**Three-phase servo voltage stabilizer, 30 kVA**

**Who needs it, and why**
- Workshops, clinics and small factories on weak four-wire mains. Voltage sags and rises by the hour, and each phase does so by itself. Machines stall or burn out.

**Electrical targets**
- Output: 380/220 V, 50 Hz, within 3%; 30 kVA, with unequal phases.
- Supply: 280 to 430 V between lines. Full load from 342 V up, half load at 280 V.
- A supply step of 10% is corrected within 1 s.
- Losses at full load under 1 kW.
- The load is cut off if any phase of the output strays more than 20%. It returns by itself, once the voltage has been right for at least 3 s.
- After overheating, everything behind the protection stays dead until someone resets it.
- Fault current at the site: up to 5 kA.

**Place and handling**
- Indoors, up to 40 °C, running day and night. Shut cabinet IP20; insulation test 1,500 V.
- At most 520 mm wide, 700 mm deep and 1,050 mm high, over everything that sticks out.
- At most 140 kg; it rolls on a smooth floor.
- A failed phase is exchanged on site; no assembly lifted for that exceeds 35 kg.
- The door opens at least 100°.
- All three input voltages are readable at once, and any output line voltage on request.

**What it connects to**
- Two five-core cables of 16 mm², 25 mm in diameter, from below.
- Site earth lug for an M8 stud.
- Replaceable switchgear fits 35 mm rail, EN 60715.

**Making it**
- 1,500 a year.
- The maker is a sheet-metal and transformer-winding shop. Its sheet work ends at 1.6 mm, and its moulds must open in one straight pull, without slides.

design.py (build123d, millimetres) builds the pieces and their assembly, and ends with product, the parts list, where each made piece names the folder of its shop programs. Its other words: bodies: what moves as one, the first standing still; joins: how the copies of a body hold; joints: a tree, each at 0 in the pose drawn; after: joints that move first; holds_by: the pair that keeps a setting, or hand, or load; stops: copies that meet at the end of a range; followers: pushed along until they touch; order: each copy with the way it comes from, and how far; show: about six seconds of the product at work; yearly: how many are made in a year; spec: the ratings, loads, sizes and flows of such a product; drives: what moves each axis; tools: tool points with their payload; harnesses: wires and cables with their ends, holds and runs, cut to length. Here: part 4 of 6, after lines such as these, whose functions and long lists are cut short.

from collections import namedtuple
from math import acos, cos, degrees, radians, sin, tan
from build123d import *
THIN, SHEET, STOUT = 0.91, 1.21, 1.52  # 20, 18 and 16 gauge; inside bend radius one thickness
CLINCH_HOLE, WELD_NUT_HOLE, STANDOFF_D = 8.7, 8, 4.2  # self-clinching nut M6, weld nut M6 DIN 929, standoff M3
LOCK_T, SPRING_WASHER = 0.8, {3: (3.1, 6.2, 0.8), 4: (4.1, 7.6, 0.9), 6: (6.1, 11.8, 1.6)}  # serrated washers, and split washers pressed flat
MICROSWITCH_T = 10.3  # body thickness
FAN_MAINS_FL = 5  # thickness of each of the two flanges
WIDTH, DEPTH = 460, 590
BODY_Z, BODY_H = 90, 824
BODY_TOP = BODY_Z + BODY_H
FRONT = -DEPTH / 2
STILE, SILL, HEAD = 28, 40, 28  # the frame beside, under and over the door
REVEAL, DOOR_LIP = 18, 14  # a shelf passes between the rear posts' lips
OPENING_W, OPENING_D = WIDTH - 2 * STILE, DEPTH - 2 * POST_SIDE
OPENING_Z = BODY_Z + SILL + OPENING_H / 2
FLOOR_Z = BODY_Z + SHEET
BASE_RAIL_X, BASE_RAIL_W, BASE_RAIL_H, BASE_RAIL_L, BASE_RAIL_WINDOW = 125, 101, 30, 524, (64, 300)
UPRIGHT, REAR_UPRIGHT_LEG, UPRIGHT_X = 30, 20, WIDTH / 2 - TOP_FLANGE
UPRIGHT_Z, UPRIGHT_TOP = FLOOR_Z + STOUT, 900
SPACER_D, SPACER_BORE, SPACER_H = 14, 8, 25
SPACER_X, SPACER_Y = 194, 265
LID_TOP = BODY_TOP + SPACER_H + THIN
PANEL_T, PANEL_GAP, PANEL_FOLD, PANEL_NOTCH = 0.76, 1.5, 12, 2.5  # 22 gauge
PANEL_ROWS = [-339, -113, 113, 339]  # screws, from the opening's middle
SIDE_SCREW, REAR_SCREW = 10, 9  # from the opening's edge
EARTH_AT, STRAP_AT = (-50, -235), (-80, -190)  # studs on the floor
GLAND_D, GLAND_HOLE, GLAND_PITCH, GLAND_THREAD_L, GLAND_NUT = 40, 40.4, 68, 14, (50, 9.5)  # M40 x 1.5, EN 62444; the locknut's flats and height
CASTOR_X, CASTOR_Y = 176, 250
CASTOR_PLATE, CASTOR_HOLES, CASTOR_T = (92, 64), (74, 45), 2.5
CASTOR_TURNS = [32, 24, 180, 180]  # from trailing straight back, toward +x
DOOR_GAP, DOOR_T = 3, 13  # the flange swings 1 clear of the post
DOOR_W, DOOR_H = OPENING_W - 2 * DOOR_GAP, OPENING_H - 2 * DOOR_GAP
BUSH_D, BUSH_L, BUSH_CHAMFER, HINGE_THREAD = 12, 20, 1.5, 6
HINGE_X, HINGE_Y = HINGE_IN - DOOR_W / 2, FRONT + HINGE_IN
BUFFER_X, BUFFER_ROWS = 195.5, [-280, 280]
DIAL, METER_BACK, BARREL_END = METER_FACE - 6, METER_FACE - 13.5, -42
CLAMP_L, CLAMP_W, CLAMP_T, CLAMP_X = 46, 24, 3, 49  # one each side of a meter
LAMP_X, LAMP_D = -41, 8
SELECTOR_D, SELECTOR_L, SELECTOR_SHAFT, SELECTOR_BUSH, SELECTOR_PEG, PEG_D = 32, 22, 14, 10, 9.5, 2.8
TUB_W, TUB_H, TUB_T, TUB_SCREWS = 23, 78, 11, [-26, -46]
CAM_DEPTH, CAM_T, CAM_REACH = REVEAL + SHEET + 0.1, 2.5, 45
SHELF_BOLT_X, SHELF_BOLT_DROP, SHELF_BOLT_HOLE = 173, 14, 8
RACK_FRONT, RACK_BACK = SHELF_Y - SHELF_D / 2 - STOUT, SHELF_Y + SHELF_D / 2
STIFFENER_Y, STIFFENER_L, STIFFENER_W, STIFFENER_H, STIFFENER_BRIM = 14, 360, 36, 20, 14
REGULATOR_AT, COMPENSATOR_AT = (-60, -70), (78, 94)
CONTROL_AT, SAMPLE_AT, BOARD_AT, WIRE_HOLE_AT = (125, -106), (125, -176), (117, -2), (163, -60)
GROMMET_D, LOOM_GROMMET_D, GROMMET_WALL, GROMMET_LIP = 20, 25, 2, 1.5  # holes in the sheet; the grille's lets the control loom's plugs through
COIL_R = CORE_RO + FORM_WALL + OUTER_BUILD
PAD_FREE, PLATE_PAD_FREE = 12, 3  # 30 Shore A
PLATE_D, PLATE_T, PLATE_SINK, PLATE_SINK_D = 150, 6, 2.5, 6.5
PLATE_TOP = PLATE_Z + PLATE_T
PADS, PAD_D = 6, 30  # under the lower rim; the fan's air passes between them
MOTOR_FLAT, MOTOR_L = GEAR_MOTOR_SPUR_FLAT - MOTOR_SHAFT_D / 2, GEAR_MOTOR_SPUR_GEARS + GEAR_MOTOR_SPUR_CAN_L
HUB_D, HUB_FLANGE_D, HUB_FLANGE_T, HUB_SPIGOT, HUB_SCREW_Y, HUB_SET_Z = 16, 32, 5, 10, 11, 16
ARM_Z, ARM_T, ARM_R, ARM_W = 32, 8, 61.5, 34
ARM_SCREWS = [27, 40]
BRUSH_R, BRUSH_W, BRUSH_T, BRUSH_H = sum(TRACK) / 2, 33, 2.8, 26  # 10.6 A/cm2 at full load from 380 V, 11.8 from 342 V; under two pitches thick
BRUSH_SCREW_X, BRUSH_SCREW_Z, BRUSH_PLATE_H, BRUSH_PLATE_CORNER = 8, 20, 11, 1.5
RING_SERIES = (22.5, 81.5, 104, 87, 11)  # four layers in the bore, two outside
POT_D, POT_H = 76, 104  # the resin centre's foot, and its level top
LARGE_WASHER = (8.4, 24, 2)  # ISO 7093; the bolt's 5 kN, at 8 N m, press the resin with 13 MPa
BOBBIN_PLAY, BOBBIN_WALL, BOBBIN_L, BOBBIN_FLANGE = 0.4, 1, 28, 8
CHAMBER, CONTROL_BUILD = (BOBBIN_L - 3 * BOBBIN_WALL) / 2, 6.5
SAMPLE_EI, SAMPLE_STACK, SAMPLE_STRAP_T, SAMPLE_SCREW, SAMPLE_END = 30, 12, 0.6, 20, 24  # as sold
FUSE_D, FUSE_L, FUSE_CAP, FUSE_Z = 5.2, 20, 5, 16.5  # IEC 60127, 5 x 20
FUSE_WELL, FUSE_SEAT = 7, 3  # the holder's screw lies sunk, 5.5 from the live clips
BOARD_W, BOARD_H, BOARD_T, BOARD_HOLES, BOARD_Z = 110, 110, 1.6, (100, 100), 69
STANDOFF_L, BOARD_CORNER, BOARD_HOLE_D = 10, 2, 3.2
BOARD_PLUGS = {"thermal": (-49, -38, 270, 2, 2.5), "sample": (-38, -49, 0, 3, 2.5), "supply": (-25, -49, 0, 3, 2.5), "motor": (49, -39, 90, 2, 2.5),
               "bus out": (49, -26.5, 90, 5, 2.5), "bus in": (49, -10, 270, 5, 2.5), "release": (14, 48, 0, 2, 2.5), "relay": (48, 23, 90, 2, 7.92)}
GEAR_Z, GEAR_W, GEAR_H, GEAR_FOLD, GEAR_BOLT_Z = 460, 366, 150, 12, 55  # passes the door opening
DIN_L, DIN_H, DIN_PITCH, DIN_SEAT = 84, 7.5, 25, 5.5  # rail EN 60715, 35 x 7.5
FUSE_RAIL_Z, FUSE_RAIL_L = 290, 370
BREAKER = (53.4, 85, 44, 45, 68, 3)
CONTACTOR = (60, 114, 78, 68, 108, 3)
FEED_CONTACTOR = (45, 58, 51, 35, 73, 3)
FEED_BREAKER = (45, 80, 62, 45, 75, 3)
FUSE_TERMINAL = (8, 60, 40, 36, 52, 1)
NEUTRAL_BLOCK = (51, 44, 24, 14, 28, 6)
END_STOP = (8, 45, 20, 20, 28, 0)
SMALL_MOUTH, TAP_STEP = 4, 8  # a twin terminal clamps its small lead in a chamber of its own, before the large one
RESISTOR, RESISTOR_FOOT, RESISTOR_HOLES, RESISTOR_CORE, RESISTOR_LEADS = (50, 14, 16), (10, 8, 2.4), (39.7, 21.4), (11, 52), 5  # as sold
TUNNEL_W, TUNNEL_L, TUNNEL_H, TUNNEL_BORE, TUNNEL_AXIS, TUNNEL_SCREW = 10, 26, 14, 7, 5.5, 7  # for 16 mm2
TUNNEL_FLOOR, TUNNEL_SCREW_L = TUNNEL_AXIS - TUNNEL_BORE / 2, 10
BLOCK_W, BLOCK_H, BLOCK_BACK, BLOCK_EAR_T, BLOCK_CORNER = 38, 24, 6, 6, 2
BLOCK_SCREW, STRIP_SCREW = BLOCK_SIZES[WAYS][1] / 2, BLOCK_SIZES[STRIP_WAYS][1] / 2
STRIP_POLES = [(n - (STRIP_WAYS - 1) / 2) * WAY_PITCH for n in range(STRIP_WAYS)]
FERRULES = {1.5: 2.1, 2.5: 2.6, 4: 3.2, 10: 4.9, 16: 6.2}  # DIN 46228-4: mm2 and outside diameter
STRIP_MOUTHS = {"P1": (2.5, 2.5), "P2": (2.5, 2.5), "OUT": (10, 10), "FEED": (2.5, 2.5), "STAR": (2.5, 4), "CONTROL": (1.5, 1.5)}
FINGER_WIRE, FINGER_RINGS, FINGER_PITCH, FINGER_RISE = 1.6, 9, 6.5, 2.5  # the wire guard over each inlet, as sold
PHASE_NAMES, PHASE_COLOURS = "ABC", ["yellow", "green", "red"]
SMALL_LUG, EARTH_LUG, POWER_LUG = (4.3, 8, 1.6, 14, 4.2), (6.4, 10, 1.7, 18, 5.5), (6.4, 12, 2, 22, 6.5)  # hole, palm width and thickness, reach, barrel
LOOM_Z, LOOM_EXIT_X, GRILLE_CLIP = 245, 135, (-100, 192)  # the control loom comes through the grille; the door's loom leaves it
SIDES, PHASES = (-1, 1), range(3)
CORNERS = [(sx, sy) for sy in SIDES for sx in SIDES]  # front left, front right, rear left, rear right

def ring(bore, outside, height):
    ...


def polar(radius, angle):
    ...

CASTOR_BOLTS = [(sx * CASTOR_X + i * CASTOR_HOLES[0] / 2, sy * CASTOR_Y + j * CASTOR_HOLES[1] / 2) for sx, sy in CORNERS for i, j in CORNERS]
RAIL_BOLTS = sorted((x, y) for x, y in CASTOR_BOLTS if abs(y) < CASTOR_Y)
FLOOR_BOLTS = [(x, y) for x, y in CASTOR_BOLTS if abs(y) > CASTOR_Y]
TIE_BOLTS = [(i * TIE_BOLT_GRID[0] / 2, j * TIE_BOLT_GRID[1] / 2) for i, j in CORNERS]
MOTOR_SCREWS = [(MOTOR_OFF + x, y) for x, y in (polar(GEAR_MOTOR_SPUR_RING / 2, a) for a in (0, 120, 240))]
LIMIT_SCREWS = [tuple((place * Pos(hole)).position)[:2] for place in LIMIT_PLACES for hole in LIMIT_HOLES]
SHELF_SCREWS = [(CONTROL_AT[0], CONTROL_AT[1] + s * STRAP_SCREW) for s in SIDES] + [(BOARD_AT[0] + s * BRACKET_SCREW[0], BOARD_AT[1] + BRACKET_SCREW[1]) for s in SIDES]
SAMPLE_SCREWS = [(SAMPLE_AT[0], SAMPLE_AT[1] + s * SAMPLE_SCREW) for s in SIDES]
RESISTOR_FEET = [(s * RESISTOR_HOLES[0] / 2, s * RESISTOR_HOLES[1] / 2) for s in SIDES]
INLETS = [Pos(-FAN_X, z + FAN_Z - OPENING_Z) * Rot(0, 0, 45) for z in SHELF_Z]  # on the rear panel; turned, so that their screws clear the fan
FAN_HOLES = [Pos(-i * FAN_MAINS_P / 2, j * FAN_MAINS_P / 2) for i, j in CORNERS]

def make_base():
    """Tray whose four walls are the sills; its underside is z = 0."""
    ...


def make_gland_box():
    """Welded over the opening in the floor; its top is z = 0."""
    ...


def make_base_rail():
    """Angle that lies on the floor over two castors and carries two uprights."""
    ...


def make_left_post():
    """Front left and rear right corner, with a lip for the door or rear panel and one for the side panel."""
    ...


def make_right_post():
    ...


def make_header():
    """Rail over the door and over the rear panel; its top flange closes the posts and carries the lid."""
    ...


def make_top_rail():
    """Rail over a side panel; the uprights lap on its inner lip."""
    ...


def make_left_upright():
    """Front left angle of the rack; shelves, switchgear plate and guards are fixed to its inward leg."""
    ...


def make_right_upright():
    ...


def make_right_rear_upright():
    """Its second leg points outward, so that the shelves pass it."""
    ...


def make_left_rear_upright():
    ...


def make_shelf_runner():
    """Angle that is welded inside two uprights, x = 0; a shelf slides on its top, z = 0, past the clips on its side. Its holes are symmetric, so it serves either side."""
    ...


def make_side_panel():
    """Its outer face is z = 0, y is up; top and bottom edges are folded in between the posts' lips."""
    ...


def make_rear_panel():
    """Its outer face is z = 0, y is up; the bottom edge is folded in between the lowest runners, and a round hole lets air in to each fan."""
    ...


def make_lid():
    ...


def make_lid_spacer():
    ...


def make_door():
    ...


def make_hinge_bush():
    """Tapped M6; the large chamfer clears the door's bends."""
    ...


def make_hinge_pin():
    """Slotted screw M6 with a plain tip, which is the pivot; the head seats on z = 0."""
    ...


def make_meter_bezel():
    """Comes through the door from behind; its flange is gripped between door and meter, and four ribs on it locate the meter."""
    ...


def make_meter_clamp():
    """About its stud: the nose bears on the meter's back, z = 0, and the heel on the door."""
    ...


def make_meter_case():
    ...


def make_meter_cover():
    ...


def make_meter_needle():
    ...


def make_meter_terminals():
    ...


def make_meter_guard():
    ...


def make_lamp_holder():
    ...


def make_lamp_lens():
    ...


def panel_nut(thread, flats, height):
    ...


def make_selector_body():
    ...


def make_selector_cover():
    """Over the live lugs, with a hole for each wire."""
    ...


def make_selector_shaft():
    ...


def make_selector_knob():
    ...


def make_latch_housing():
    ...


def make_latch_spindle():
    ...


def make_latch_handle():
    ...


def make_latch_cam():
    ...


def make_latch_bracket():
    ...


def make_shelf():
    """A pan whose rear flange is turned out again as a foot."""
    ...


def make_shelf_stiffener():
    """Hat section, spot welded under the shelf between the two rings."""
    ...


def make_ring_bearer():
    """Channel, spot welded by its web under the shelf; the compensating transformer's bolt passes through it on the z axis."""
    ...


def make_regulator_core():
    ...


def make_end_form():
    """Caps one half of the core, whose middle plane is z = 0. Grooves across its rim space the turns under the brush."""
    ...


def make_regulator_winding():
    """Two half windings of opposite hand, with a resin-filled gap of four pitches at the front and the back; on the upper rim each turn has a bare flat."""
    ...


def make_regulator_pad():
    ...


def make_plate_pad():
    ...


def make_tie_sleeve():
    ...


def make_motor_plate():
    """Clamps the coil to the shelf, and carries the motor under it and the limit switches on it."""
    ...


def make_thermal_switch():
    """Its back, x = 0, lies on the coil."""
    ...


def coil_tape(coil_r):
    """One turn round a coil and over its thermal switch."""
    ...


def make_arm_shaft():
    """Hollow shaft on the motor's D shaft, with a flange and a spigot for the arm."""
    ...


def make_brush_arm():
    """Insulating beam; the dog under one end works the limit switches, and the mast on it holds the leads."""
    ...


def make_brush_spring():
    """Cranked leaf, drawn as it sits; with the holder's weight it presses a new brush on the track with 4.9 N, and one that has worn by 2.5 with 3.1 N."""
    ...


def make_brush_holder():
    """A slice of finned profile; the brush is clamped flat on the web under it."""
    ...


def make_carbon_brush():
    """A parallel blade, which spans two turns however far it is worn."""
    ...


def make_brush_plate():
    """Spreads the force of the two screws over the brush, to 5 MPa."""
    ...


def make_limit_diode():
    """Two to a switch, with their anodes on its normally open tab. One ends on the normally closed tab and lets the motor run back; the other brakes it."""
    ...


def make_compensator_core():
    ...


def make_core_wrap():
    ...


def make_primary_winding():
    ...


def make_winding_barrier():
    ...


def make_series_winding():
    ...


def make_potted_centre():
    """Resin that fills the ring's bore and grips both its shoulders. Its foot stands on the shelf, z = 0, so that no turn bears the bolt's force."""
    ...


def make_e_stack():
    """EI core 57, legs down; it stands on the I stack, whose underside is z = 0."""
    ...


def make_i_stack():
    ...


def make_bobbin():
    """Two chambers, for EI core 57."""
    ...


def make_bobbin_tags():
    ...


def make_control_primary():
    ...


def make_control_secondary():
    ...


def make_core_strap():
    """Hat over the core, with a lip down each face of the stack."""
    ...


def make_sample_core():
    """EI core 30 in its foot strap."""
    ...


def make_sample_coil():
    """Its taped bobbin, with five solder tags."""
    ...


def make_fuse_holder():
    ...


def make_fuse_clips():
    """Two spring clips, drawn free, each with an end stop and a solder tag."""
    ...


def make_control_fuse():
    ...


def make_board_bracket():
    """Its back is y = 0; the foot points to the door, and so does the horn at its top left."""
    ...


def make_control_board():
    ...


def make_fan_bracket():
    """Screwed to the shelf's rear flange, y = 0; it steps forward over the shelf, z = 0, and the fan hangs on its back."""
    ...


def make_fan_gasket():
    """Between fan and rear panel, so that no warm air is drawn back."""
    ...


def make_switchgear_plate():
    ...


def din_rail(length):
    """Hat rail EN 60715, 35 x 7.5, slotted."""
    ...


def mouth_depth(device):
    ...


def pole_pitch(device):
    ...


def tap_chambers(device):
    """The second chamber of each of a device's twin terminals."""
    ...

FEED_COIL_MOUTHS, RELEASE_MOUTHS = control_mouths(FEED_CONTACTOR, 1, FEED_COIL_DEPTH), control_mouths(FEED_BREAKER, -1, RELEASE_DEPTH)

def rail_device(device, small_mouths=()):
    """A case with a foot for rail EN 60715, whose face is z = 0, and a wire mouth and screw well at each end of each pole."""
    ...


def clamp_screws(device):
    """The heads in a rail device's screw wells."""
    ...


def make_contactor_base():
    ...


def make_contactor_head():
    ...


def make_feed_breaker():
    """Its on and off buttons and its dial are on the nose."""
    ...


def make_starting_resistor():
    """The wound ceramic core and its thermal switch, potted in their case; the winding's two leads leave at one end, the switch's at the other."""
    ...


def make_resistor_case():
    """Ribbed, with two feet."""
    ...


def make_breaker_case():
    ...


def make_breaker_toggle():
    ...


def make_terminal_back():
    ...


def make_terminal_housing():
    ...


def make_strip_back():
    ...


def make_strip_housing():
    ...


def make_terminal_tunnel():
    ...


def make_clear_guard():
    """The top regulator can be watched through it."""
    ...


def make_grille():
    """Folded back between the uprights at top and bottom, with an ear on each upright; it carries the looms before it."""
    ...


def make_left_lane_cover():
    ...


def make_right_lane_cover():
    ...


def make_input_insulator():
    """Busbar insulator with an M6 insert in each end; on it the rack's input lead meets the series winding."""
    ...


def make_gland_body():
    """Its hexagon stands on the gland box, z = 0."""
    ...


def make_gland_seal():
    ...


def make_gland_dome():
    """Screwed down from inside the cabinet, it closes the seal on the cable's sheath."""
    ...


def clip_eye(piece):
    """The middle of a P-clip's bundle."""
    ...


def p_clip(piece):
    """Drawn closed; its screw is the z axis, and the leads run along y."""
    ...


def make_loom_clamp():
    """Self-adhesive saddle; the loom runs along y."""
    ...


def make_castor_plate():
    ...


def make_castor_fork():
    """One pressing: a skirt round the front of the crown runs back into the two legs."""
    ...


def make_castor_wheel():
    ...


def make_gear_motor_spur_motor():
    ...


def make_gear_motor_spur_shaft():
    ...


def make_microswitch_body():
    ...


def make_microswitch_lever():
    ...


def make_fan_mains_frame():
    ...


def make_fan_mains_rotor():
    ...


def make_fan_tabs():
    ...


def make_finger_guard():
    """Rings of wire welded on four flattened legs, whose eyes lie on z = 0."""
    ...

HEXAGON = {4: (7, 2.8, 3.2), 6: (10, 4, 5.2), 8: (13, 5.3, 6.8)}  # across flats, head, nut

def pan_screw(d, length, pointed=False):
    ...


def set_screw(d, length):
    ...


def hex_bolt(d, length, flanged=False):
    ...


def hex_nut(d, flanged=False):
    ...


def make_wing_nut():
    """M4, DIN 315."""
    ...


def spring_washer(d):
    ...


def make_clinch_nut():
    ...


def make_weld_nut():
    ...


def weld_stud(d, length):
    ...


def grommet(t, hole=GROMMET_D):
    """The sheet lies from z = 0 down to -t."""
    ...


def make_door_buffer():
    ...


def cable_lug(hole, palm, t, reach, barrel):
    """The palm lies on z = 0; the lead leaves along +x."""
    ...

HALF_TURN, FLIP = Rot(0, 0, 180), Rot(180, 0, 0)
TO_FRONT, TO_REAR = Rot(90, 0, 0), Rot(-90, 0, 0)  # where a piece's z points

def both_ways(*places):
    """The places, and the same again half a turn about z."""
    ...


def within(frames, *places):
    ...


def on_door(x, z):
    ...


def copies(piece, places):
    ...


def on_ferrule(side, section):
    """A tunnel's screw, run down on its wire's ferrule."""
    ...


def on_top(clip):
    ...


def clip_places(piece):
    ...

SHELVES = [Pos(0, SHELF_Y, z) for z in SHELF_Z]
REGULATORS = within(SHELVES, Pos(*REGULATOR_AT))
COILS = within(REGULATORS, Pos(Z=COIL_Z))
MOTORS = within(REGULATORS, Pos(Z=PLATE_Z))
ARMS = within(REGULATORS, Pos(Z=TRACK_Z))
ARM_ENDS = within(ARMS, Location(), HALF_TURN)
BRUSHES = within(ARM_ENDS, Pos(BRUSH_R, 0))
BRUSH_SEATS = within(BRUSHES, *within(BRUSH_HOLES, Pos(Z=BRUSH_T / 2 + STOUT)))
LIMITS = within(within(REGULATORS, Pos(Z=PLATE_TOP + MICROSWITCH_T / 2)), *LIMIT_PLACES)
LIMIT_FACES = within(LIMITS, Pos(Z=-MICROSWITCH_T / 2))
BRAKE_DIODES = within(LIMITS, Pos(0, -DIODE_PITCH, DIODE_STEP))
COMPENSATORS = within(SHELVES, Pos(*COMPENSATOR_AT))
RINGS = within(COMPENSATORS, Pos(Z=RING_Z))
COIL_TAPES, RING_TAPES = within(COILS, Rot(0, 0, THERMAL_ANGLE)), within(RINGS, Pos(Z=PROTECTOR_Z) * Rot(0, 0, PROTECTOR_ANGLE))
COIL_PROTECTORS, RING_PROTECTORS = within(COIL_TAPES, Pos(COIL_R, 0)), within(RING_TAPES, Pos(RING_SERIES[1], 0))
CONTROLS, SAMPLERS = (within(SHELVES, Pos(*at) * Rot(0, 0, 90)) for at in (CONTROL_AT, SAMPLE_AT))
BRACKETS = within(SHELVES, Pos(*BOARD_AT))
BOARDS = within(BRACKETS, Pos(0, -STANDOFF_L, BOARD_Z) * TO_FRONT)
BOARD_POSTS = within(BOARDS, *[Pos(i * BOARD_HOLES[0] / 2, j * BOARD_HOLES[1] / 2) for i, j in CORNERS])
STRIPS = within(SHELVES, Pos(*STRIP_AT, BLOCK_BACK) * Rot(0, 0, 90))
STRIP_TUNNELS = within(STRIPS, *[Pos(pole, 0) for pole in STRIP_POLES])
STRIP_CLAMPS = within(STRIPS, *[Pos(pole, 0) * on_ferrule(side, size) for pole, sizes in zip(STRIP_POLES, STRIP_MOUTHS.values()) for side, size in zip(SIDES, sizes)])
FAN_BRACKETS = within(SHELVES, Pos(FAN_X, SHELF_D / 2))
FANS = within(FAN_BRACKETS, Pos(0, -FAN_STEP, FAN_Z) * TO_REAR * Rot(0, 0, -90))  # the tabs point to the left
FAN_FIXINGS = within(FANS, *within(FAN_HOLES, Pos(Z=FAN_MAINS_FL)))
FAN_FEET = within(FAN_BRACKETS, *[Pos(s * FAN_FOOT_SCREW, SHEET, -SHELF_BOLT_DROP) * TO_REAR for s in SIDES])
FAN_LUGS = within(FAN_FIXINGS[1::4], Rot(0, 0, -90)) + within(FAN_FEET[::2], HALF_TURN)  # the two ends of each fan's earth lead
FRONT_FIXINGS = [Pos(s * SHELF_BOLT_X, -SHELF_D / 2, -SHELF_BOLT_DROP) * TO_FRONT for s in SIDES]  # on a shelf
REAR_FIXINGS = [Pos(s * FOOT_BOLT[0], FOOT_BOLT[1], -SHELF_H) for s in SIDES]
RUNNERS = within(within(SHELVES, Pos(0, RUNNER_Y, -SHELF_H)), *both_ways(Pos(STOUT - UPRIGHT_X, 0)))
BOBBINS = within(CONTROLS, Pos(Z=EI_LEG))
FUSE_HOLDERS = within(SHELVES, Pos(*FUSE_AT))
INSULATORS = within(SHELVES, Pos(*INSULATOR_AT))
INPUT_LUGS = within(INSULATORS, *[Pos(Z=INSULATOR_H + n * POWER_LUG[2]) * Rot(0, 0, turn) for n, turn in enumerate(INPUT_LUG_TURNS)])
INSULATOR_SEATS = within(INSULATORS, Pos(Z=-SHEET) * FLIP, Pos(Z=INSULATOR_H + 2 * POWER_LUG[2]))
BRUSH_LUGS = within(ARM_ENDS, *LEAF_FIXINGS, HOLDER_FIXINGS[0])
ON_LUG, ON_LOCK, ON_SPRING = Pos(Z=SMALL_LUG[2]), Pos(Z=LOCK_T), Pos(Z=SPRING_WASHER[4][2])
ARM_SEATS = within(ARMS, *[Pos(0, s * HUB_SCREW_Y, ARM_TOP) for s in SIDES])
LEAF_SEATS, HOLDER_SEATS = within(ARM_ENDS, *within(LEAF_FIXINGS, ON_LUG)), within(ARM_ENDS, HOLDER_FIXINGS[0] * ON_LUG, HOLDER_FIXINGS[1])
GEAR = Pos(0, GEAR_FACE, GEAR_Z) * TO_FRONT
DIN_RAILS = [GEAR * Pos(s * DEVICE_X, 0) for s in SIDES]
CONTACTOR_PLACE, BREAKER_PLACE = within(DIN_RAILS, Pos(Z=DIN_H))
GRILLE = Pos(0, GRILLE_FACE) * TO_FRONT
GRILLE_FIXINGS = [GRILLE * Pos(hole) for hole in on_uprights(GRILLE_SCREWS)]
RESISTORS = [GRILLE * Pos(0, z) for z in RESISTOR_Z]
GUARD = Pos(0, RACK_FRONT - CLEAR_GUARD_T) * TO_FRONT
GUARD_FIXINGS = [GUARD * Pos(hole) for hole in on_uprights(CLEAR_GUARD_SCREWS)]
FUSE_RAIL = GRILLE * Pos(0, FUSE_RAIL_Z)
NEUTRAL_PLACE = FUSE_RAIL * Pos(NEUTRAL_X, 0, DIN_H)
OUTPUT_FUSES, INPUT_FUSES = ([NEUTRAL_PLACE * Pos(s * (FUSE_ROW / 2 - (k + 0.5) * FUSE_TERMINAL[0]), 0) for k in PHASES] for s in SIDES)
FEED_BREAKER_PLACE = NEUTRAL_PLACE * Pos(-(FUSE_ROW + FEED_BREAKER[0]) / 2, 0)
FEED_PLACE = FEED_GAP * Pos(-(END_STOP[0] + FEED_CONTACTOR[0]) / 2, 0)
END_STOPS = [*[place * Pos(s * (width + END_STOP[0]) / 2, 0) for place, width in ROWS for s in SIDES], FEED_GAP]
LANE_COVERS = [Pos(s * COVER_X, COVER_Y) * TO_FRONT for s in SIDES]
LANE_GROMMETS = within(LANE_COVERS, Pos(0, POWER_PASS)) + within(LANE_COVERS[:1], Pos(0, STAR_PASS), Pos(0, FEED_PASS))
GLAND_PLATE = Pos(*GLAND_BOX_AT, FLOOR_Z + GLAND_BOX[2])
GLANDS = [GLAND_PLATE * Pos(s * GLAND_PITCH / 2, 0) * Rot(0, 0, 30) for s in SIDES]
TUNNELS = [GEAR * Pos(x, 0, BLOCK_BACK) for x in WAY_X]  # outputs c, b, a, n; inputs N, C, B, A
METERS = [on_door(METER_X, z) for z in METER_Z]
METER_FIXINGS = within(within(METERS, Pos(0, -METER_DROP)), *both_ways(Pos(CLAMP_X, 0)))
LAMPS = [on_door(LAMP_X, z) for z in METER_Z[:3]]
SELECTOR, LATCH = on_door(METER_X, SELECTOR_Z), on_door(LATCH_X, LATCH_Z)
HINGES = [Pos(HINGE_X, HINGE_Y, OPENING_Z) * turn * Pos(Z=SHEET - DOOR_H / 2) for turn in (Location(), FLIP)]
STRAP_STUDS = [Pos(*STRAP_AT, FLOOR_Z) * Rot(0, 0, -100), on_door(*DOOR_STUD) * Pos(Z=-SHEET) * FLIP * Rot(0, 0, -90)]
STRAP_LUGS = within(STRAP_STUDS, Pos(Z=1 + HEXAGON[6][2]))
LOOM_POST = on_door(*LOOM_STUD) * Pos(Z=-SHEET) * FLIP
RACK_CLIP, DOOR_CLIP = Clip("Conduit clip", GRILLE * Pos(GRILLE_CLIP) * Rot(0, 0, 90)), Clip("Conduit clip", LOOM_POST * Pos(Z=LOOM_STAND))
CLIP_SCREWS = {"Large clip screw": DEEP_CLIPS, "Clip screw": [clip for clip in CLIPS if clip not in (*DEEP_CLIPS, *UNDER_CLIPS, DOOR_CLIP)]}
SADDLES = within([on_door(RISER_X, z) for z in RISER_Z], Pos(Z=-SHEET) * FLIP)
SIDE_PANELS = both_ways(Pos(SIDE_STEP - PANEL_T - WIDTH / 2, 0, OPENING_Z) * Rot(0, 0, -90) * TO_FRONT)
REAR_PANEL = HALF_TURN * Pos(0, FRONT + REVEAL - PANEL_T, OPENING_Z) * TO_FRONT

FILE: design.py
PANEL_FIXINGS = [*within(SIDE_PANELS, *[Pos(s * (OPENING_D / 2 - SIDE_SCREW), y) for s in SIDES for y in PANEL_ROWS]),
                 *[REAR_PANEL * Pos(s * (OPENING_W / 2 - REAR_SCREW), y) for s in SIDES for y in PANEL_ROWS]]
FINGER_GUARDS = within([REAR_PANEL], *INLETS)
SPACERS = [Pos(sx * SPACER_X, sy * SPACER_Y, BODY_TOP) for sx, sy in CORNERS]
CASTORS = [Pos(sx * CASTOR_X, sy * CASTOR_Y, BODY_Z) for sx, sy in CORNERS]
FORKS = [place * Rot(0, 0, -turn) for place, turn in zip(CASTORS, CASTOR_TURNS)]

if __name__ == "__main__":
    tapping_screw = pan_screw(4.2, 9.5, pointed=True)
    assembly = Compound(children=[
        Pos(Z=BODY_Z) * make_base(),  # Base-1
        *copies(make_base_rail(), both_ways(Pos(-BASE_RAIL_X, 0, FLOOR_Z) * HALF_TURN)),  # Base rail
        *copies(make_weld_nut(), [Pos(x, y, UPRIGHT_Z) for x, y in RAIL_BOLTS] + [Pos(x, y, FLOOR_Z) for x, y in FLOOR_BOLTS]),  # Weld nut
        *copies(make_left_post(), both_ways(Pos(-WIDTH / 2, FRONT, BODY_Z))),  # Left post
        *copies(make_right_post(), both_ways(Pos(WIDTH / 2, FRONT, BODY_Z))),  # Right post
        *copies(make_header(), both_ways(Pos(0, FRONT, BODY_TOP))),  # Header
        *copies(make_top_rail(), both_ways(Pos(-WIDTH / 2, 0, BODY_TOP))),  # Top rail
        Pos(-UPRIGHT_X, RACK_FRONT, UPRIGHT_Z) * make_left_upright(),  # Left upright-1
        Pos(UPRIGHT_X, RACK_FRONT, UPRIGHT_Z) * make_right_upright(),  # Right upright-1
        Pos(-UPRIGHT_X, RACK_BACK, UPRIGHT_Z) * HALF_TURN * make_left_rear_upright(),  # Left rear upright-1
        Pos(UPRIGHT_X, RACK_BACK, UPRIGHT_Z) * HALF_TURN * make_right_rear_upright(),  # Right rear upright-1
        *copies(make_shelf_runner(), RUNNERS),  # Shelf runner
        *copies(make_weld_nut(), within(SHELVES, *within(REAR_FIXINGS, Pos(Z=-SHEET) * FLIP))),  # Runner nut
        LANE_COVERS[0] * make_left_lane_cover(),  # Left lane cover-1
        LANE_COVERS[1] * make_right_lane_cover(),  # Right lane cover-1
        *copies(grommet(SHEET), LANE_GROMMETS),  # Lane grommet
        GLAND_PLATE * make_gland_box(),  # Gland box-1
        *copies(make_gland_body(), GLANDS),  # Gland body
        *copies(make_gland_seal(), GLANDS),  # Gland seal
        *copies(make_gland_dome(), GLANDS),  # Gland dome
        *copies(panel_nut(GLAND_D, *GLAND_NUT), within(GLANDS, Pos(Z=-SHEET) * FLIP)),  # Gland locknut
        *copies(make_side_panel(), SIDE_PANELS),  # Side panel
        *copies(make_fan_gasket(), within(FINGER_GUARDS, Pos(Z=-PANEL_T) * FLIP)),  # Fan gasket
        REAR_PANEL * make_rear_panel(),  # Rear panel-1
        *copies(ring(4.3, 8, LOCK_T), PANEL_FIXINGS + GRILLE_FIXINGS),  # Panel lock washer
        *copies(tapping_screw, within(PANEL_FIXINGS, ON_LOCK)),  # Panel screw
        *copies(make_finger_guard(), FINGER_GUARDS),  # Finger guard
        *copies(pan_screw(4, 8), within(FINGER_GUARDS, *within(FAN_HOLES, Pos(Z=FINGER_WIRE)))),  # Inlet screw
        *copies(hex_nut(4, flanged=True), within(FINGER_GUARDS, *within(FAN_HOLES, Pos(Z=-PANEL_T) * FLIP))),  # Inlet nut
        Pos(Z=LID_TOP) * make_lid(),  # Lid-1
        *copies(make_lid_spacer(), SPACERS),  # Lid spacer
        *copies(weld_stud(6, 40), within(SPACERS, Pos(Z=SPACER_H) * FLIP)),  # Lid stud
        *copies(hex_nut(6, flanged=True), within(SPACERS, Pos(Z=-SHEET) * FLIP)),  # Lid nut

        *copies(make_castor_plate(), CASTORS),  # Castor plate
        *copies(make_castor_fork(), FORKS),  # Castor fork
        *copies(make_castor_wheel(), FORKS),  # Castor wheel
        *copies(hex_bolt(6, 12, flanged=True), [Pos(x, y, BODY_Z - CASTOR_T) * FLIP for x, y in CASTOR_BOLTS]),  # Castor bolt

        Pos(*EARTH_AT, FLOOR_Z) * weld_stud(8, 30),  # Earth stud-1
        *copies(hex_nut(8), [Pos(*EARTH_AT, FLOOR_Z + 1 + z) for z in (0, HEXAGON[8][2] + 1.6 + LOCK_T)]),  # Earth nut
        Pos(*EARTH_AT, FLOOR_Z + 1 + HEXAGON[8][2]) * ring(8.4, 16, 1.6),  # Earth washer-1
        Pos(*EARTH_AT, FLOOR_Z + 1 + HEXAGON[8][2] + 1.6) * ring(8.4, 15, LOCK_T),  # Earth lock washer-1
        *copies(weld_stud(6, 16), STRAP_STUDS),  # Strap stud
        *copies(cable_lug(*EARTH_LUG), STRAP_LUGS),  # Strap lug
        *copies(ring(6.4, 11, LOCK_T), within(STRAP_LUGS, Pos(Z=EARTH_LUG[2]))),  # Strap lock washer
        *copies(hex_nut(6), within(STRAP_STUDS, Pos(Z=1), Pos(Z=1 + HEXAGON[6][2] + EARTH_LUG[2] + LOCK_T))),  # Strap nut

        on_door(0, OPENING_Z) * make_door(),  # Door-1
        *copies(make_hinge_bush(), HINGES),  # Hinge bush
        *copies(make_hinge_pin(), within(HINGES, Pos(Z=BUSH_L))),  # Hinge pin
        Pos(HINGE_X, HINGE_Y, BODY_Z + SILL) * ring(5.3, 10, DOOR_GAP),  # Hinge washer-1
        Pos(HINGE_X, HINGE_Y, OPENING_Z + DOOR_H / 2) * ring(5.3, 10, DOOR_GAP - 1),  # Upper hinge washer-1
        *copies(make_door_buffer(), [Pos(BUFFER_X, FRONT + REVEAL, OPENING_Z + z) * TO_REAR for z in BUFFER_ROWS]),  # Door buffer
        *copies(make_loom_clamp(), SADDLES),  # Loom clamp
        LOOM_POST * weld_stud(4, 30),  # Loom stud-1
        *copies(p_clip("Conduit clip"), clip_places("Conduit clip")),  # Conduit clip
        *copies(hex_nut(4, flanged=True), [DOOR_CLIP.place * FLIP, on_top(DOOR_CLIP)]),  # Loom nut
        *copies(make_meter_bezel(), METERS),  # Meter bezel
        *copies(make_meter_case(), METERS),  # Meter case
        *copies(make_meter_cover(), METERS),  # Meter cover
        *copies(make_meter_needle(), METERS),  # Meter needle
        *copies(make_meter_terminals(), METERS),  # Meter terminals
        *copies(make_meter_guard(), METERS),  # Meter guard
        *copies(weld_stud(4, 25), within(METER_FIXINGS, Pos(Z=-SHEET) * FLIP)),  # Meter stud
        *copies(make_meter_clamp(), within(METER_FIXINGS, Pos(Z=METER_BACK))),  # Meter clamp
        *copies(make_wing_nut(), within(METER_FIXINGS, Pos(Z=METER_BACK - CLAMP_T) * FLIP)),  # Meter nut
        *copies(make_lamp_holder(), LAMPS),  # Lamp holder
        LAMPS[0] * make_lamp_lens(),  # Red lens-1
        LAMPS[1] * make_lamp_lens(),  # Green lens-1
        LAMPS[2] * make_lamp_lens(),  # Yellow lens-1
        *copies(panel_nut(LAMP_D, 10, 2), within(LAMPS, Pos(Z=-SHEET) * FLIP)),  # Lamp nut
        SELECTOR * make_selector_body(),  # Selector body-1
        SELECTOR * make_selector_cover(),  # Selector cover-1
        SELECTOR * make_selector_shaft(),  # Selector shaft-1
        SELECTOR * panel_nut(SELECTOR_BUSH, 14, 2.5),  # Selector nut-1
        SELECTOR * make_selector_knob(),  # Selector knob-1
        LATCH * make_latch_housing(),  # Latch housing-1
        LATCH * make_latch_spindle(),  # Latch spindle-1
        LATCH * make_latch_handle(),  # Latch handle-1
        LATCH * make_latch_cam(),  # Latch cam-1
        LATCH * make_latch_bracket(),  # Latch bracket-1
        LATCH * Pos(Z=-CAM_DEPTH - CAM_T) * FLIP * pan_screw(5, 8),  # Cam screw-1
        *copies(pan_screw(4, 8), [LATCH * Pos(0, y, -TUB_T - 1.5) * FLIP for y in TUB_SCREWS]),  # Latch screw

        *copies(make_shelf(), SHELVES),  # Shelf
        *copies(make_shelf_stiffener(), within(SHELVES, Pos(0, STIFFENER_Y, -SHEET))),  # Shelf stiffener
        *copies(make_ring_bearer(), within(COMPENSATORS, Pos(Z=-SHEET))),  # Ring bearer
        *copies(make_clinch_nut(), within(SHELVES, *within(FRONT_FIXINGS, Pos(Z=-SHEET) * FLIP))),  # Shelf nut
        *copies(hex_bolt(6, 12, flanged=True), within(SHELVES, *within(FRONT_FIXINGS, Pos(Z=STOUT)), *within(REAR_FIXINGS, Pos(Z=SHEET)))),  # Shelf bolt
        *copies(grommet(SHEET), within(SHELVES, Pos(*REGULATOR_AT), Pos(*WIRE_HOLE_AT))),  # Shelf grommet
        *copies(make_regulator_core(), COILS),  # Regulator core
        *copies(make_end_form(), within(COILS, Location(), FLIP)),  # End form
        *copies(make_regulator_winding(), COILS),  # Regulator winding
        *copies(make_thermal_switch(), COIL_PROTECTORS),  # Thermal switch
        *copies(coil_tape(COIL_R), COIL_TAPES),  # Coil tape
        *copies(make_regulator_pad(), within(REGULATORS, *[Pos(polar(BRUSH_R, 360 * n / PADS)) for n in range(PADS)])),  # Regulator pad
        *copies(make_plate_pad(), within(MOTORS, Pos(Z=-PLATE_PAD_FREE))),  # Plate pad
        *copies(make_tie_sleeve(), within(REGULATORS, *[Pos(x, y) for x, y in TIE_BOLTS])),  # Tie sleeve
        *copies(make_motor_plate(), MOTORS),  # Motor plate
        *copies(make_clinch_nut(), within(REGULATORS, *[Pos(x, y, -SHEET) * FLIP for x, y in TIE_BOLTS])),  # Tie nut
        *copies(ring(6.4, 12, 1.6), within(REGULATORS, *[Pos(x, y, PLATE_TOP) for x, y in TIE_BOLTS])),  # Tie washer
        *copies(hex_bolt(6, 90), within(REGULATORS, *[Pos(x, y, PLATE_TOP + 1.6) for x, y in TIE_BOLTS])),  # Tie bolt

        *copies(make_gear_motor_spur_motor(), within(MOTORS, Rot(0, 0, 90))),  # Motor case
        *copies(make_gear_motor_spur_shaft(), within(MOTORS, Rot(0, 0, 90))),  # Motor shaft
        *copies(pan_screw(3, 6), within(MOTORS, *[Pos(x, y, PLATE_T - PLATE_SINK) for x, y in MOTOR_SCREWS])),  # Motor screw
        *copies(make_microswitch_body(), LIMIT_FACES),  # Limit switch
        *copies(make_microswitch_lever(), LIMIT_FACES),  # Limit lever
        *copies(make_limit_diode(), LIMITS + BRAKE_DIODES),  # Limit diode
        *copies(pan_screw(3, 16), within(MOTORS, *[Pos(x, y, PLATE_T + MICROSWITCH_T) for x, y in LIMIT_SCREWS])),  # Limit screw
        *copies(make_arm_shaft(), ARMS),  # Arm shaft
        *copies(set_screw(4, 6), within(ARMS, Pos(-MOTOR_FLAT - 6, 0, HUB_SET_Z) * Rot(0, -90, 0))),  # Shaft set screw
        *copies(make_brush_arm(), ARMS),  # Brush arm
        *copies(pan_screw(4, 12), ARM_SEATS),  # Arm screw
        *copies(make_brush_spring(), ARM_ENDS),  # Brush spring
        *copies(make_brush_holder(), ARM_ENDS),  # Brush holder
        *copies(make_carbon_brush(), BRUSHES),  # Carbon brush
        *copies(make_brush_plate(), within(BRUSHES, Pos(0, -BRUSH_T / 2, BRUSH_SCREW_Z) * TO_FRONT)),  # Brush plate
        *copies(spring_washer(3), BRUSH_SEATS),  # Brush washer
        *copies(pan_screw(3, 12), within(BRUSH_SEATS, Pos(Z=SPRING_WASHER[3][2]))),  # Brush screw
        *copies(cable_lug(*SMALL_LUG), BRUSH_LUGS),  # Brush lug
        *copies(spring_washer(4), LEAF_SEATS),  # Leaf washer
        *copies(pan_screw(4, 16), within(LEAF_SEATS, ON_SPRING)),  # Leaf screw
        *copies(hex_nut(4), within(ARM_ENDS, *[Pos(r, 0, ARM_Z) * FLIP for r in ARM_SCREWS])),  # Leaf nut
        *copies(spring_washer(4), HOLDER_SEATS),  # Holder washer
        *copies(pan_screw(4, 8), within(HOLDER_SEATS, ON_SPRING)),  # Holder screw

        *copies(make_compensator_core(), RINGS),  # Compensator core
        *copies(make_core_wrap(), RINGS),  # Core wrap
        *copies(make_primary_winding(), RINGS),  # Primary winding
        *copies(make_winding_barrier(), RINGS),  # Winding barrier
        *copies(make_series_winding(), RINGS),  # Series winding
        *copies(make_thermal_switch(), RING_PROTECTORS),  # Ring thermal switch
        *copies(coil_tape(RING_SERIES[1]), RING_TAPES),  # Ring tape
        *copies(make_potted_centre(), COMPENSATORS),  # Potted centre
        *copies(ring(*LARGE_WASHER), within(COMPENSATORS, Pos(Z=POT_H))),  # Ring washer
        *copies(hex_bolt(8, 120), within(COMPENSATORS, Pos(Z=POT_H + LARGE_WASHER[2]))),  # Ring bolt
        *copies(hex_nut(8, flanged=True), within(COMPENSATORS, Pos(Z=-SHEET - STOUT) * FLIP)),  # Ring nut

        *copies(make_e_stack(), CONTROLS),  # E stack
        *copies(make_i_stack(), CONTROLS),  # I stack
        *copies(make_bobbin(), BOBBINS),  # Bobbin
        *copies(make_bobbin_tags(), BOBBINS),  # Bobbin tags
        *copies(make_control_primary(), within(BOBBINS, Pos(Z=BOBBIN_WALL))),  # Control primary
        *copies(make_control_secondary(), within(BOBBINS, Pos(Z=2 * BOBBIN_WALL + CHAMBER))),  # Control secondary
        *copies(make_fuse_holder(), FUSE_HOLDERS),  # Fuse holder
        *copies(make_fuse_clips(), FUSE_HOLDERS),  # Fuse clips
        *copies(pan_screw(3.5, 9.5, pointed=True), within(FUSE_HOLDERS, Pos(Z=FUSE_SEAT))),  # Fuse holder screw
        *copies(make_control_fuse(), within(FUSE_HOLDERS, Pos(Z=FUSE_Z))),  # Control fuse
        *copies(make_core_strap(), CONTROLS),  # Core strap
        *copies(make_sample_core(), SAMPLERS),  # Sample core
        *copies(make_sample_coil(), SAMPLERS),  # Sample coil
        *copies(pan_screw(2.9, 6.5, pointed=True), within(SHELVES, *[Pos(x, y, SAMPLE_STRAP_T) for x, y in SAMPLE_SCREWS])),  # Sample screw
        *copies(make_board_bracket(), BRACKETS),  # Board bracket
        *copies(tapping_screw, within(SHELVES, *[Pos(x, y, t) for (x, y), t in zip(SHELF_SCREWS, (THIN, THIN, SHEET, SHEET))])),  # Shelf screw
        *copies(make_control_board(), BOARDS),  # Control board
        *copies(ring(3, STANDOFF_D, STANDOFF_L), within(BOARD_POSTS, Pos(Z=-STANDOFF_L))),  # Board standoff
        *copies(pan_screw(3, 6), within(BOARD_POSTS, Pos(Z=BOARD_T))),  # Board screw
        *copies(make_strip_back(), within(STRIPS, Pos(Z=-BLOCK_BACK))),  # Strip back
        *copies(make_strip_housing(), STRIPS),  # Strip housing

        *copies(set_screw(5, TUNNEL_SCREW_L), STRIP_CLAMPS),  # Strip clamp screw
        *copies(pan_screw(4.2, 19, pointed=True), within(STRIPS, *[Pos(s * STRIP_SCREW, 0, BLOCK_EAR_T) for s in SIDES])),  # Strip screw
        *copies(make_input_insulator(), INSULATORS),  # Input insulator
        *copies(cable_lug(*POWER_LUG), INPUT_LUGS),  # Input lug
        *copies(spring_washer(6), INSULATOR_SEATS),  # Insulator washer
        *copies(hex_bolt(6, 12), within(INSULATOR_SEATS, Pos(Z=SPRING_WASHER[6][2]))),  # Insulator bolt

        *copies(make_fan_bracket(), FAN_BRACKETS),  # Fan bracket
        *copies(tapping_screw, [place if n % 2 else place * ON_LUG for n, place in enumerate(FAN_FEET)]),  # Bracket screw
        *copies(make_fan_mains_frame(), FANS),  # Fan frame
        *copies(make_fan_mains_rotor(), FANS),  # Fan rotor
        *copies(make_fan_tabs(), FANS),  # Fan tabs
        *copies(pan_screw(4, 16), within(FAN_FIXINGS, Pos(Z=-FAN_MAINS_FL - SHEET) * FLIP)),  # Fan screw
        *copies(cable_lug(*SMALL_LUG), FAN_LUGS),  # Fan lug
        *copies(hex_nut(4, flanged=True), [place * ON_LUG if n % 4 == 1 else place for n, place in enumerate(FAN_FIXINGS)]),  # Fan nut

        GUARD * make_clear_guard(),  # Clear guard-1
        *copies(ring(5.3, 10, 1), GUARD_FIXINGS),  # Guard washer
        *copies(pan_screw(4.2, 13, pointed=True), within(GUARD_FIXINGS, Pos(Z=1))),  # Guard screw
        GRILLE * make_grille(),  # Grille-1
        *copies(tapping_screw, within(GRILLE_FIXINGS, ON_LOCK)),  # Grille screw
        GRILLE * Pos(LOOM_EXIT_X, LOOM_Z) * grommet(THIN, LOOM_GROMMET_D),  # Loom grommet-1
        *copies(make_starting_resistor(), RESISTORS),  # Starting resistor
        *copies(make_resistor_case(), RESISTORS),  # Resistor case
        *copies(pan_screw(2.9, 9.5, pointed=True), within(RESISTORS, *[Pos(x, y, RESISTOR_FOOT[2]) for x, y in RESISTOR_FEET])),  # Resistor screw
        GEAR * make_switchgear_plate(),  # Switchgear plate-1
        *copies(hex_bolt(6, 12, flanged=True), [GEAR * Pos(i * SHELF_BOLT_X, j * GEAR_BOLT_Z) for i, j in CORNERS]),  # Plate bolt
        *copies(hex_nut(6, flanged=True), [GEAR * Pos(i * SHELF_BOLT_X, j * GEAR_BOLT_Z, -SHEET - STOUT) * FLIP for i, j in CORNERS]),  # Plate nut
        *copies(din_rail(DIN_L), DIN_RAILS),  # DIN rail
        *copies(tapping_screw, within(DIN_RAILS, *[Pos(s * DIN_PITCH, 0, 1) for s in SIDES])),  # Rail screw
        CONTACTOR_PLACE * make_contactor_base(),  # Contactor base-1
        CONTACTOR_PLACE * make_contactor_head(),  # Contactor head-1
        CONTACTOR_PLACE * clamp_screws(CONTACTOR),  # Contactor terminals-1
        BREAKER_PLACE * make_breaker_case(),  # Breaker case-1
        BREAKER_PLACE * make_breaker_toggle(),  # Breaker toggle-1
        BREAKER_PLACE * clamp_screws(BREAKER),  # Breaker terminals-1
        *copies(rail_device(END_STOP), END_STOPS),  # End stop
        GEAR * make_terminal_back(),  # Terminal back-1
        GEAR * Pos(Z=BLOCK_BACK) * make_terminal_housing(),  # Terminal housing-1
        *copies(make_terminal_tunnel(), TUNNELS + STRIP_TUNNELS),  # Terminal tunnel
        *copies(set_screw(5, TUNNEL_SCREW_L), within(TUNNELS, on_ferrule(-1, 10), on_ferrule(1, 16))),  # Terminal screw
        *copies(pan_screw(4.2, 19, pointed=True), [GEAR * Pos(s * BLOCK_SCREW, 0, BLOCK_BACK + BLOCK_EAR_T) for s in SIDES]),  # Block screw
        FUSE_RAIL * din_rail(FUSE_RAIL_L),  # Long DIN rail-1
        *copies(tapping_screw, [FUSE_RAIL * Pos(s * SHELF_BOLT_X, 0, 1) for s in SIDES]),  # Rail screw
        NEUTRAL_PLACE * rail_device(NEUTRAL_BLOCK),  # Neutral terminal-1
        *copies(rail_device(FUSE_TERMINAL), OUTPUT_FUSES + INPUT_FUSES),  # Fuse terminal
        FEED_PLACE * rail_device(FEED_CONTACTOR, tap_chambers(FEED_CONTACTOR) + FEED_COIL_MOUTHS),  # Feed contactor-1
        FEED_PLACE * clamp_screws(FEED_CONTACTOR),  # Feed terminals-1
        FEED_BREAKER_PLACE * make_feed_breaker(),  # Feed breaker-1
        FEED_BREAKER_PLACE * clamp_screws(FEED_BREAKER),  # Feed breaker terminals-1

        *copies(p_clip("Chain clip"), clip_places("Chain clip")),  # Chain clip
        *copies(p_clip("Bus clip"), clip_places("Bus clip")),  # Bus clip
        *copies(p_clip("Lead clip"), clip_places("Lead clip")),  # Lead clip
        *copies(p_clip("Brush clip"), clip_places("Brush clip")),  # Brush clip
        *copies(p_clip("Feed clip"), clip_places("Feed clip")),  # Feed clip
        *copies(p_clip("Twin clip"), clip_places("Twin clip")),  # Twin clip
        *copies(p_clip("Lane clip"), clip_places("Lane clip")),  # Lane clip
        *copies(tapping_screw, [on_top(clip) for clip in CLIP_SCREWS["Clip screw"]]),  # Clip screw
        *copies(pan_screw(4.2, 13, pointed=True), [on_top(clip) for clip in CLIP_SCREWS["Large clip screw"]]),  # Large clip screw
    ])


# ================================================================ wiring
WORLD = Location()
ABOVE, BELOW, LEFT, RIGHT, AHEAD, BEHIND = [0, 0, 1], [0, 0, -1], [-1, 0, 0], [1, 0, 0], [0, -1, 0], [0, 1, 0]
# Each header's reference on the board, and the colour of its plug; no two like plugs of a board have the same.
HEADERS = {"supply": ("J1", "red"), "sample": ("J8", "blue"), "motor": ("J2", "red"), "thermal": ("J3", "yellow"), "release": ("J9", "black"),
           "bus in": ("J5", "blue"), "bus out": ("J6", "white"), "relay": ("J4", "white")}
# Each rail device's copy, place and sizes.
DEVICES = {"breaker": ("Breaker case-1", BREAKER_PLACE, BREAKER), "contactor": ("Contactor head-1", CONTACTOR_PLACE, CONTACTOR),
           "feed breaker": ("Feed breaker-1", FEED_BREAKER_PLACE, FEED_BREAKER), "feed contactor": ("Feed contactor-1", FEED_PLACE, FEED_CONTACTOR)}


def spot(place, x=0, y=0, z=0):
    return [round(v, 3) for v in (place * Pos(x, y, z)).position]


def way(place, x=0, y=0, z=0):
    return [round(v, 6) for v in (place * Pos(x, y, z)).position - place.position]


def copy_of(clip):
    return f"{clip.piece}-{clip_places(clip.piece).index(clip.place) + 1}"


def screws_of(*clips):
    return [f"{piece}-{n}" for piece, held in CLIP_SCREWS.items() for n, clip in enumerate(held, 1) if clip in clips]


def mouth(device, pole, end, tap=False):
    """The opening of a pole's wire mouth, or of its second chamber; end 1 is the top."""
    return (pole - (device[5] - 1) / 2) * pole_pitch(device), end * device[1] / 2, mouth_depth(device) + tap * TAP_STEP


def resistor_lead(end, side):
    """Where a lead leaves a starting resistor; end 1 is the right, side 1 the upper."""
    return end * RESISTOR_CORE[1] / 2, side * RESISTOR_LEADS / 2, RESISTOR[2] / 2


def round_coil(gap, angle, z):
    """A point on a shelf, so far off the regulator's side."""
    return spot(Pos(REGULATOR_AT), *polar(COIL_R + gap, angle), z)


class Harness(dict):
    """Wires that are cut and terminated together, and laid after the step that puts a copy. Its points are in the coordinates of a frame."""

    def __init__(self, name, after, frame=WORLD):
        super().__init__(name=name, after=after, ends={}, holds={}, runs=[], wires=[])
        self.frame = frame

    def end(self, name, on, by, place, at, out, **more):
        """One terminal at a point, or a row of them at named points; gives its middle."""
        if isinstance(at, dict):
            points = [Vector(point) for point in at.values()]
            more = {"pins": {pin: spot(place, *point) for pin, point in at.items()}, "row": way(place, *(points[-1] - points[0]).normalized()), **more}
            at = sum(points, Vector()) / len(points)
        self["ends"][name] = {**({"on": on} if on else {}), "by": by, "at": spot(place, *at), "out": way(place, *out), **more}
        return spot(self.frame.inverse() * place, *at)

    def plug(self, name, k, header, **more):
        ref, colour = HEADERS[header]
        self["ends"][name] = {"board": f"Control board-{k + 1}", "ref": ref, "keyed": f"{colour} housing, marked {ref}", **more}
        return spot(self.frame.inverse() * BOARDS[k], *BOARD_PLUGS[header][:2])

    def lug(self, name, on, copy, place, sizes, **more):
        hole, _, _, reach, barrel = sizes
        return self.end(name, on, f"ring M{int(hole)}", place, (reach, 0, barrel / 2 + 0.1), RIGHT, drawn=copy, **more)

    def pole(self, name, device, k, end, tap=False):
        """A phase's ferrule in a breaker or contactor; end 1 is the top. On the feed breaker the phases run from the right, so that no links cross."""
        copy, place, sizes = DEVICES[device]
        return self.end(name, copy, "ferrule", place, mouth(sizes, 2 - k if device == "feed breaker" else k, end, tap), (0, end, 0))

    def strip(self, name, k, side, *poles, **more):
        """Ferrules in a shelf's strip; side 1 faces the side panel."""
        pins = {pole: (x, side * TUNNEL_L / 2, TUNNEL_FLOOR + FERRULES[sizes[side > 0]] / 2) for x, (pole, sizes) in zip(STRIP_POLES, STRIP_MOUTHS.items()) if pole in poles}
        return self.end(name, f"Strip housing-{k + 1}", "ferrule", STRIPS[k], pins if poles[1:] else pins[poles[0]], (0, side, 0), **more)

    def fuses(self, name, first, end, **more):
        """Ferrules in the three fuse terminals from the first on."""
        pins = {phase: spot(place, *mouth(FUSE_TERMINAL, 0, end)) for phase, place in zip(PHASE_NAMES, (OUTPUT_FUSES + INPUT_FUSES)[first:])}
        return self.end(name, f"Fuse terminal-{first + 2}", "ferrule", WORLD, pins, (0, 0, end), **more)

    def neutrals(self, name, end, **more):
        pins = {phase: mouth(NEUTRAL_BLOCK, k, end) for k, phase in enumerate(PHASE_NAMES)}
        return self.end(name, "Neutral terminal-1", "ferrule", NEUTRAL_PLACE, pins, (0, end, 0), **more)

    def switch_lead(self, k, side):
        """A lead of the thermal switch in a starting resistor; gives its name."""
        name = f"switch {PHASE_NAMES[k]} {'upper' if side > 0 else 'lower'}"
        self.end(name, f"Starting resistor-{k + 1}", "lead", RESISTORS[k], resistor_lead(1, side), RIGHT)
        return name

    def hold(self, name, at, along, place=None, **more):
        """Without more, a taped fork; gives its middle."""
        place = place or self.frame
        self["holds"][name] = {**more, "at": spot(place, *at), "along": way(place, *Vector(along).normalized())}
        return spot(self.frame.inverse() * place, *at)

    def clip(self, name, clip, **more):
        return self.hold(name, clip_eye(clip.piece), BEHIND, clip.place, by=copy_of(clip), **more)

    def tie(self, name, sheet, place, bridges, rise, **more):
        """A cable tie through the slots of the bridge of that name; the bundle's middle lies so far over the sheet's face."""
        x, y, angle = bridges[name]
        return self.hold(name, (x, y, rise), polar(1, angle), place, tie=sheet, **more)

    def dress(self, *via, cover=None):
        """A run that is bent by hand, from one end or hold to the next along the points between."""
        steps = [item for step in via for item in ((step, 0) if isinstance(step, str) else (spot(self.frame, *step),))]
        self["runs"].append({"via": steps[:-1], "dressed": True, **({"cover": cover} if cover else {})})

    def loop(self, start, length, points, end, cover=None):
        """A free length across a joint."""
        self["runs"].append({"via": [start, length, *[spot(self.frame, *point) for point in points], end], **({"cover": cover} if cover else {})})

    def wire(self, net, start, end, kind, colour, amps):
        self["wires"].append([net, *[pin if "." in pin else f"{pin}.1" for pin in (start, end)], f"{kind} {colour}", round(amps, 3)])
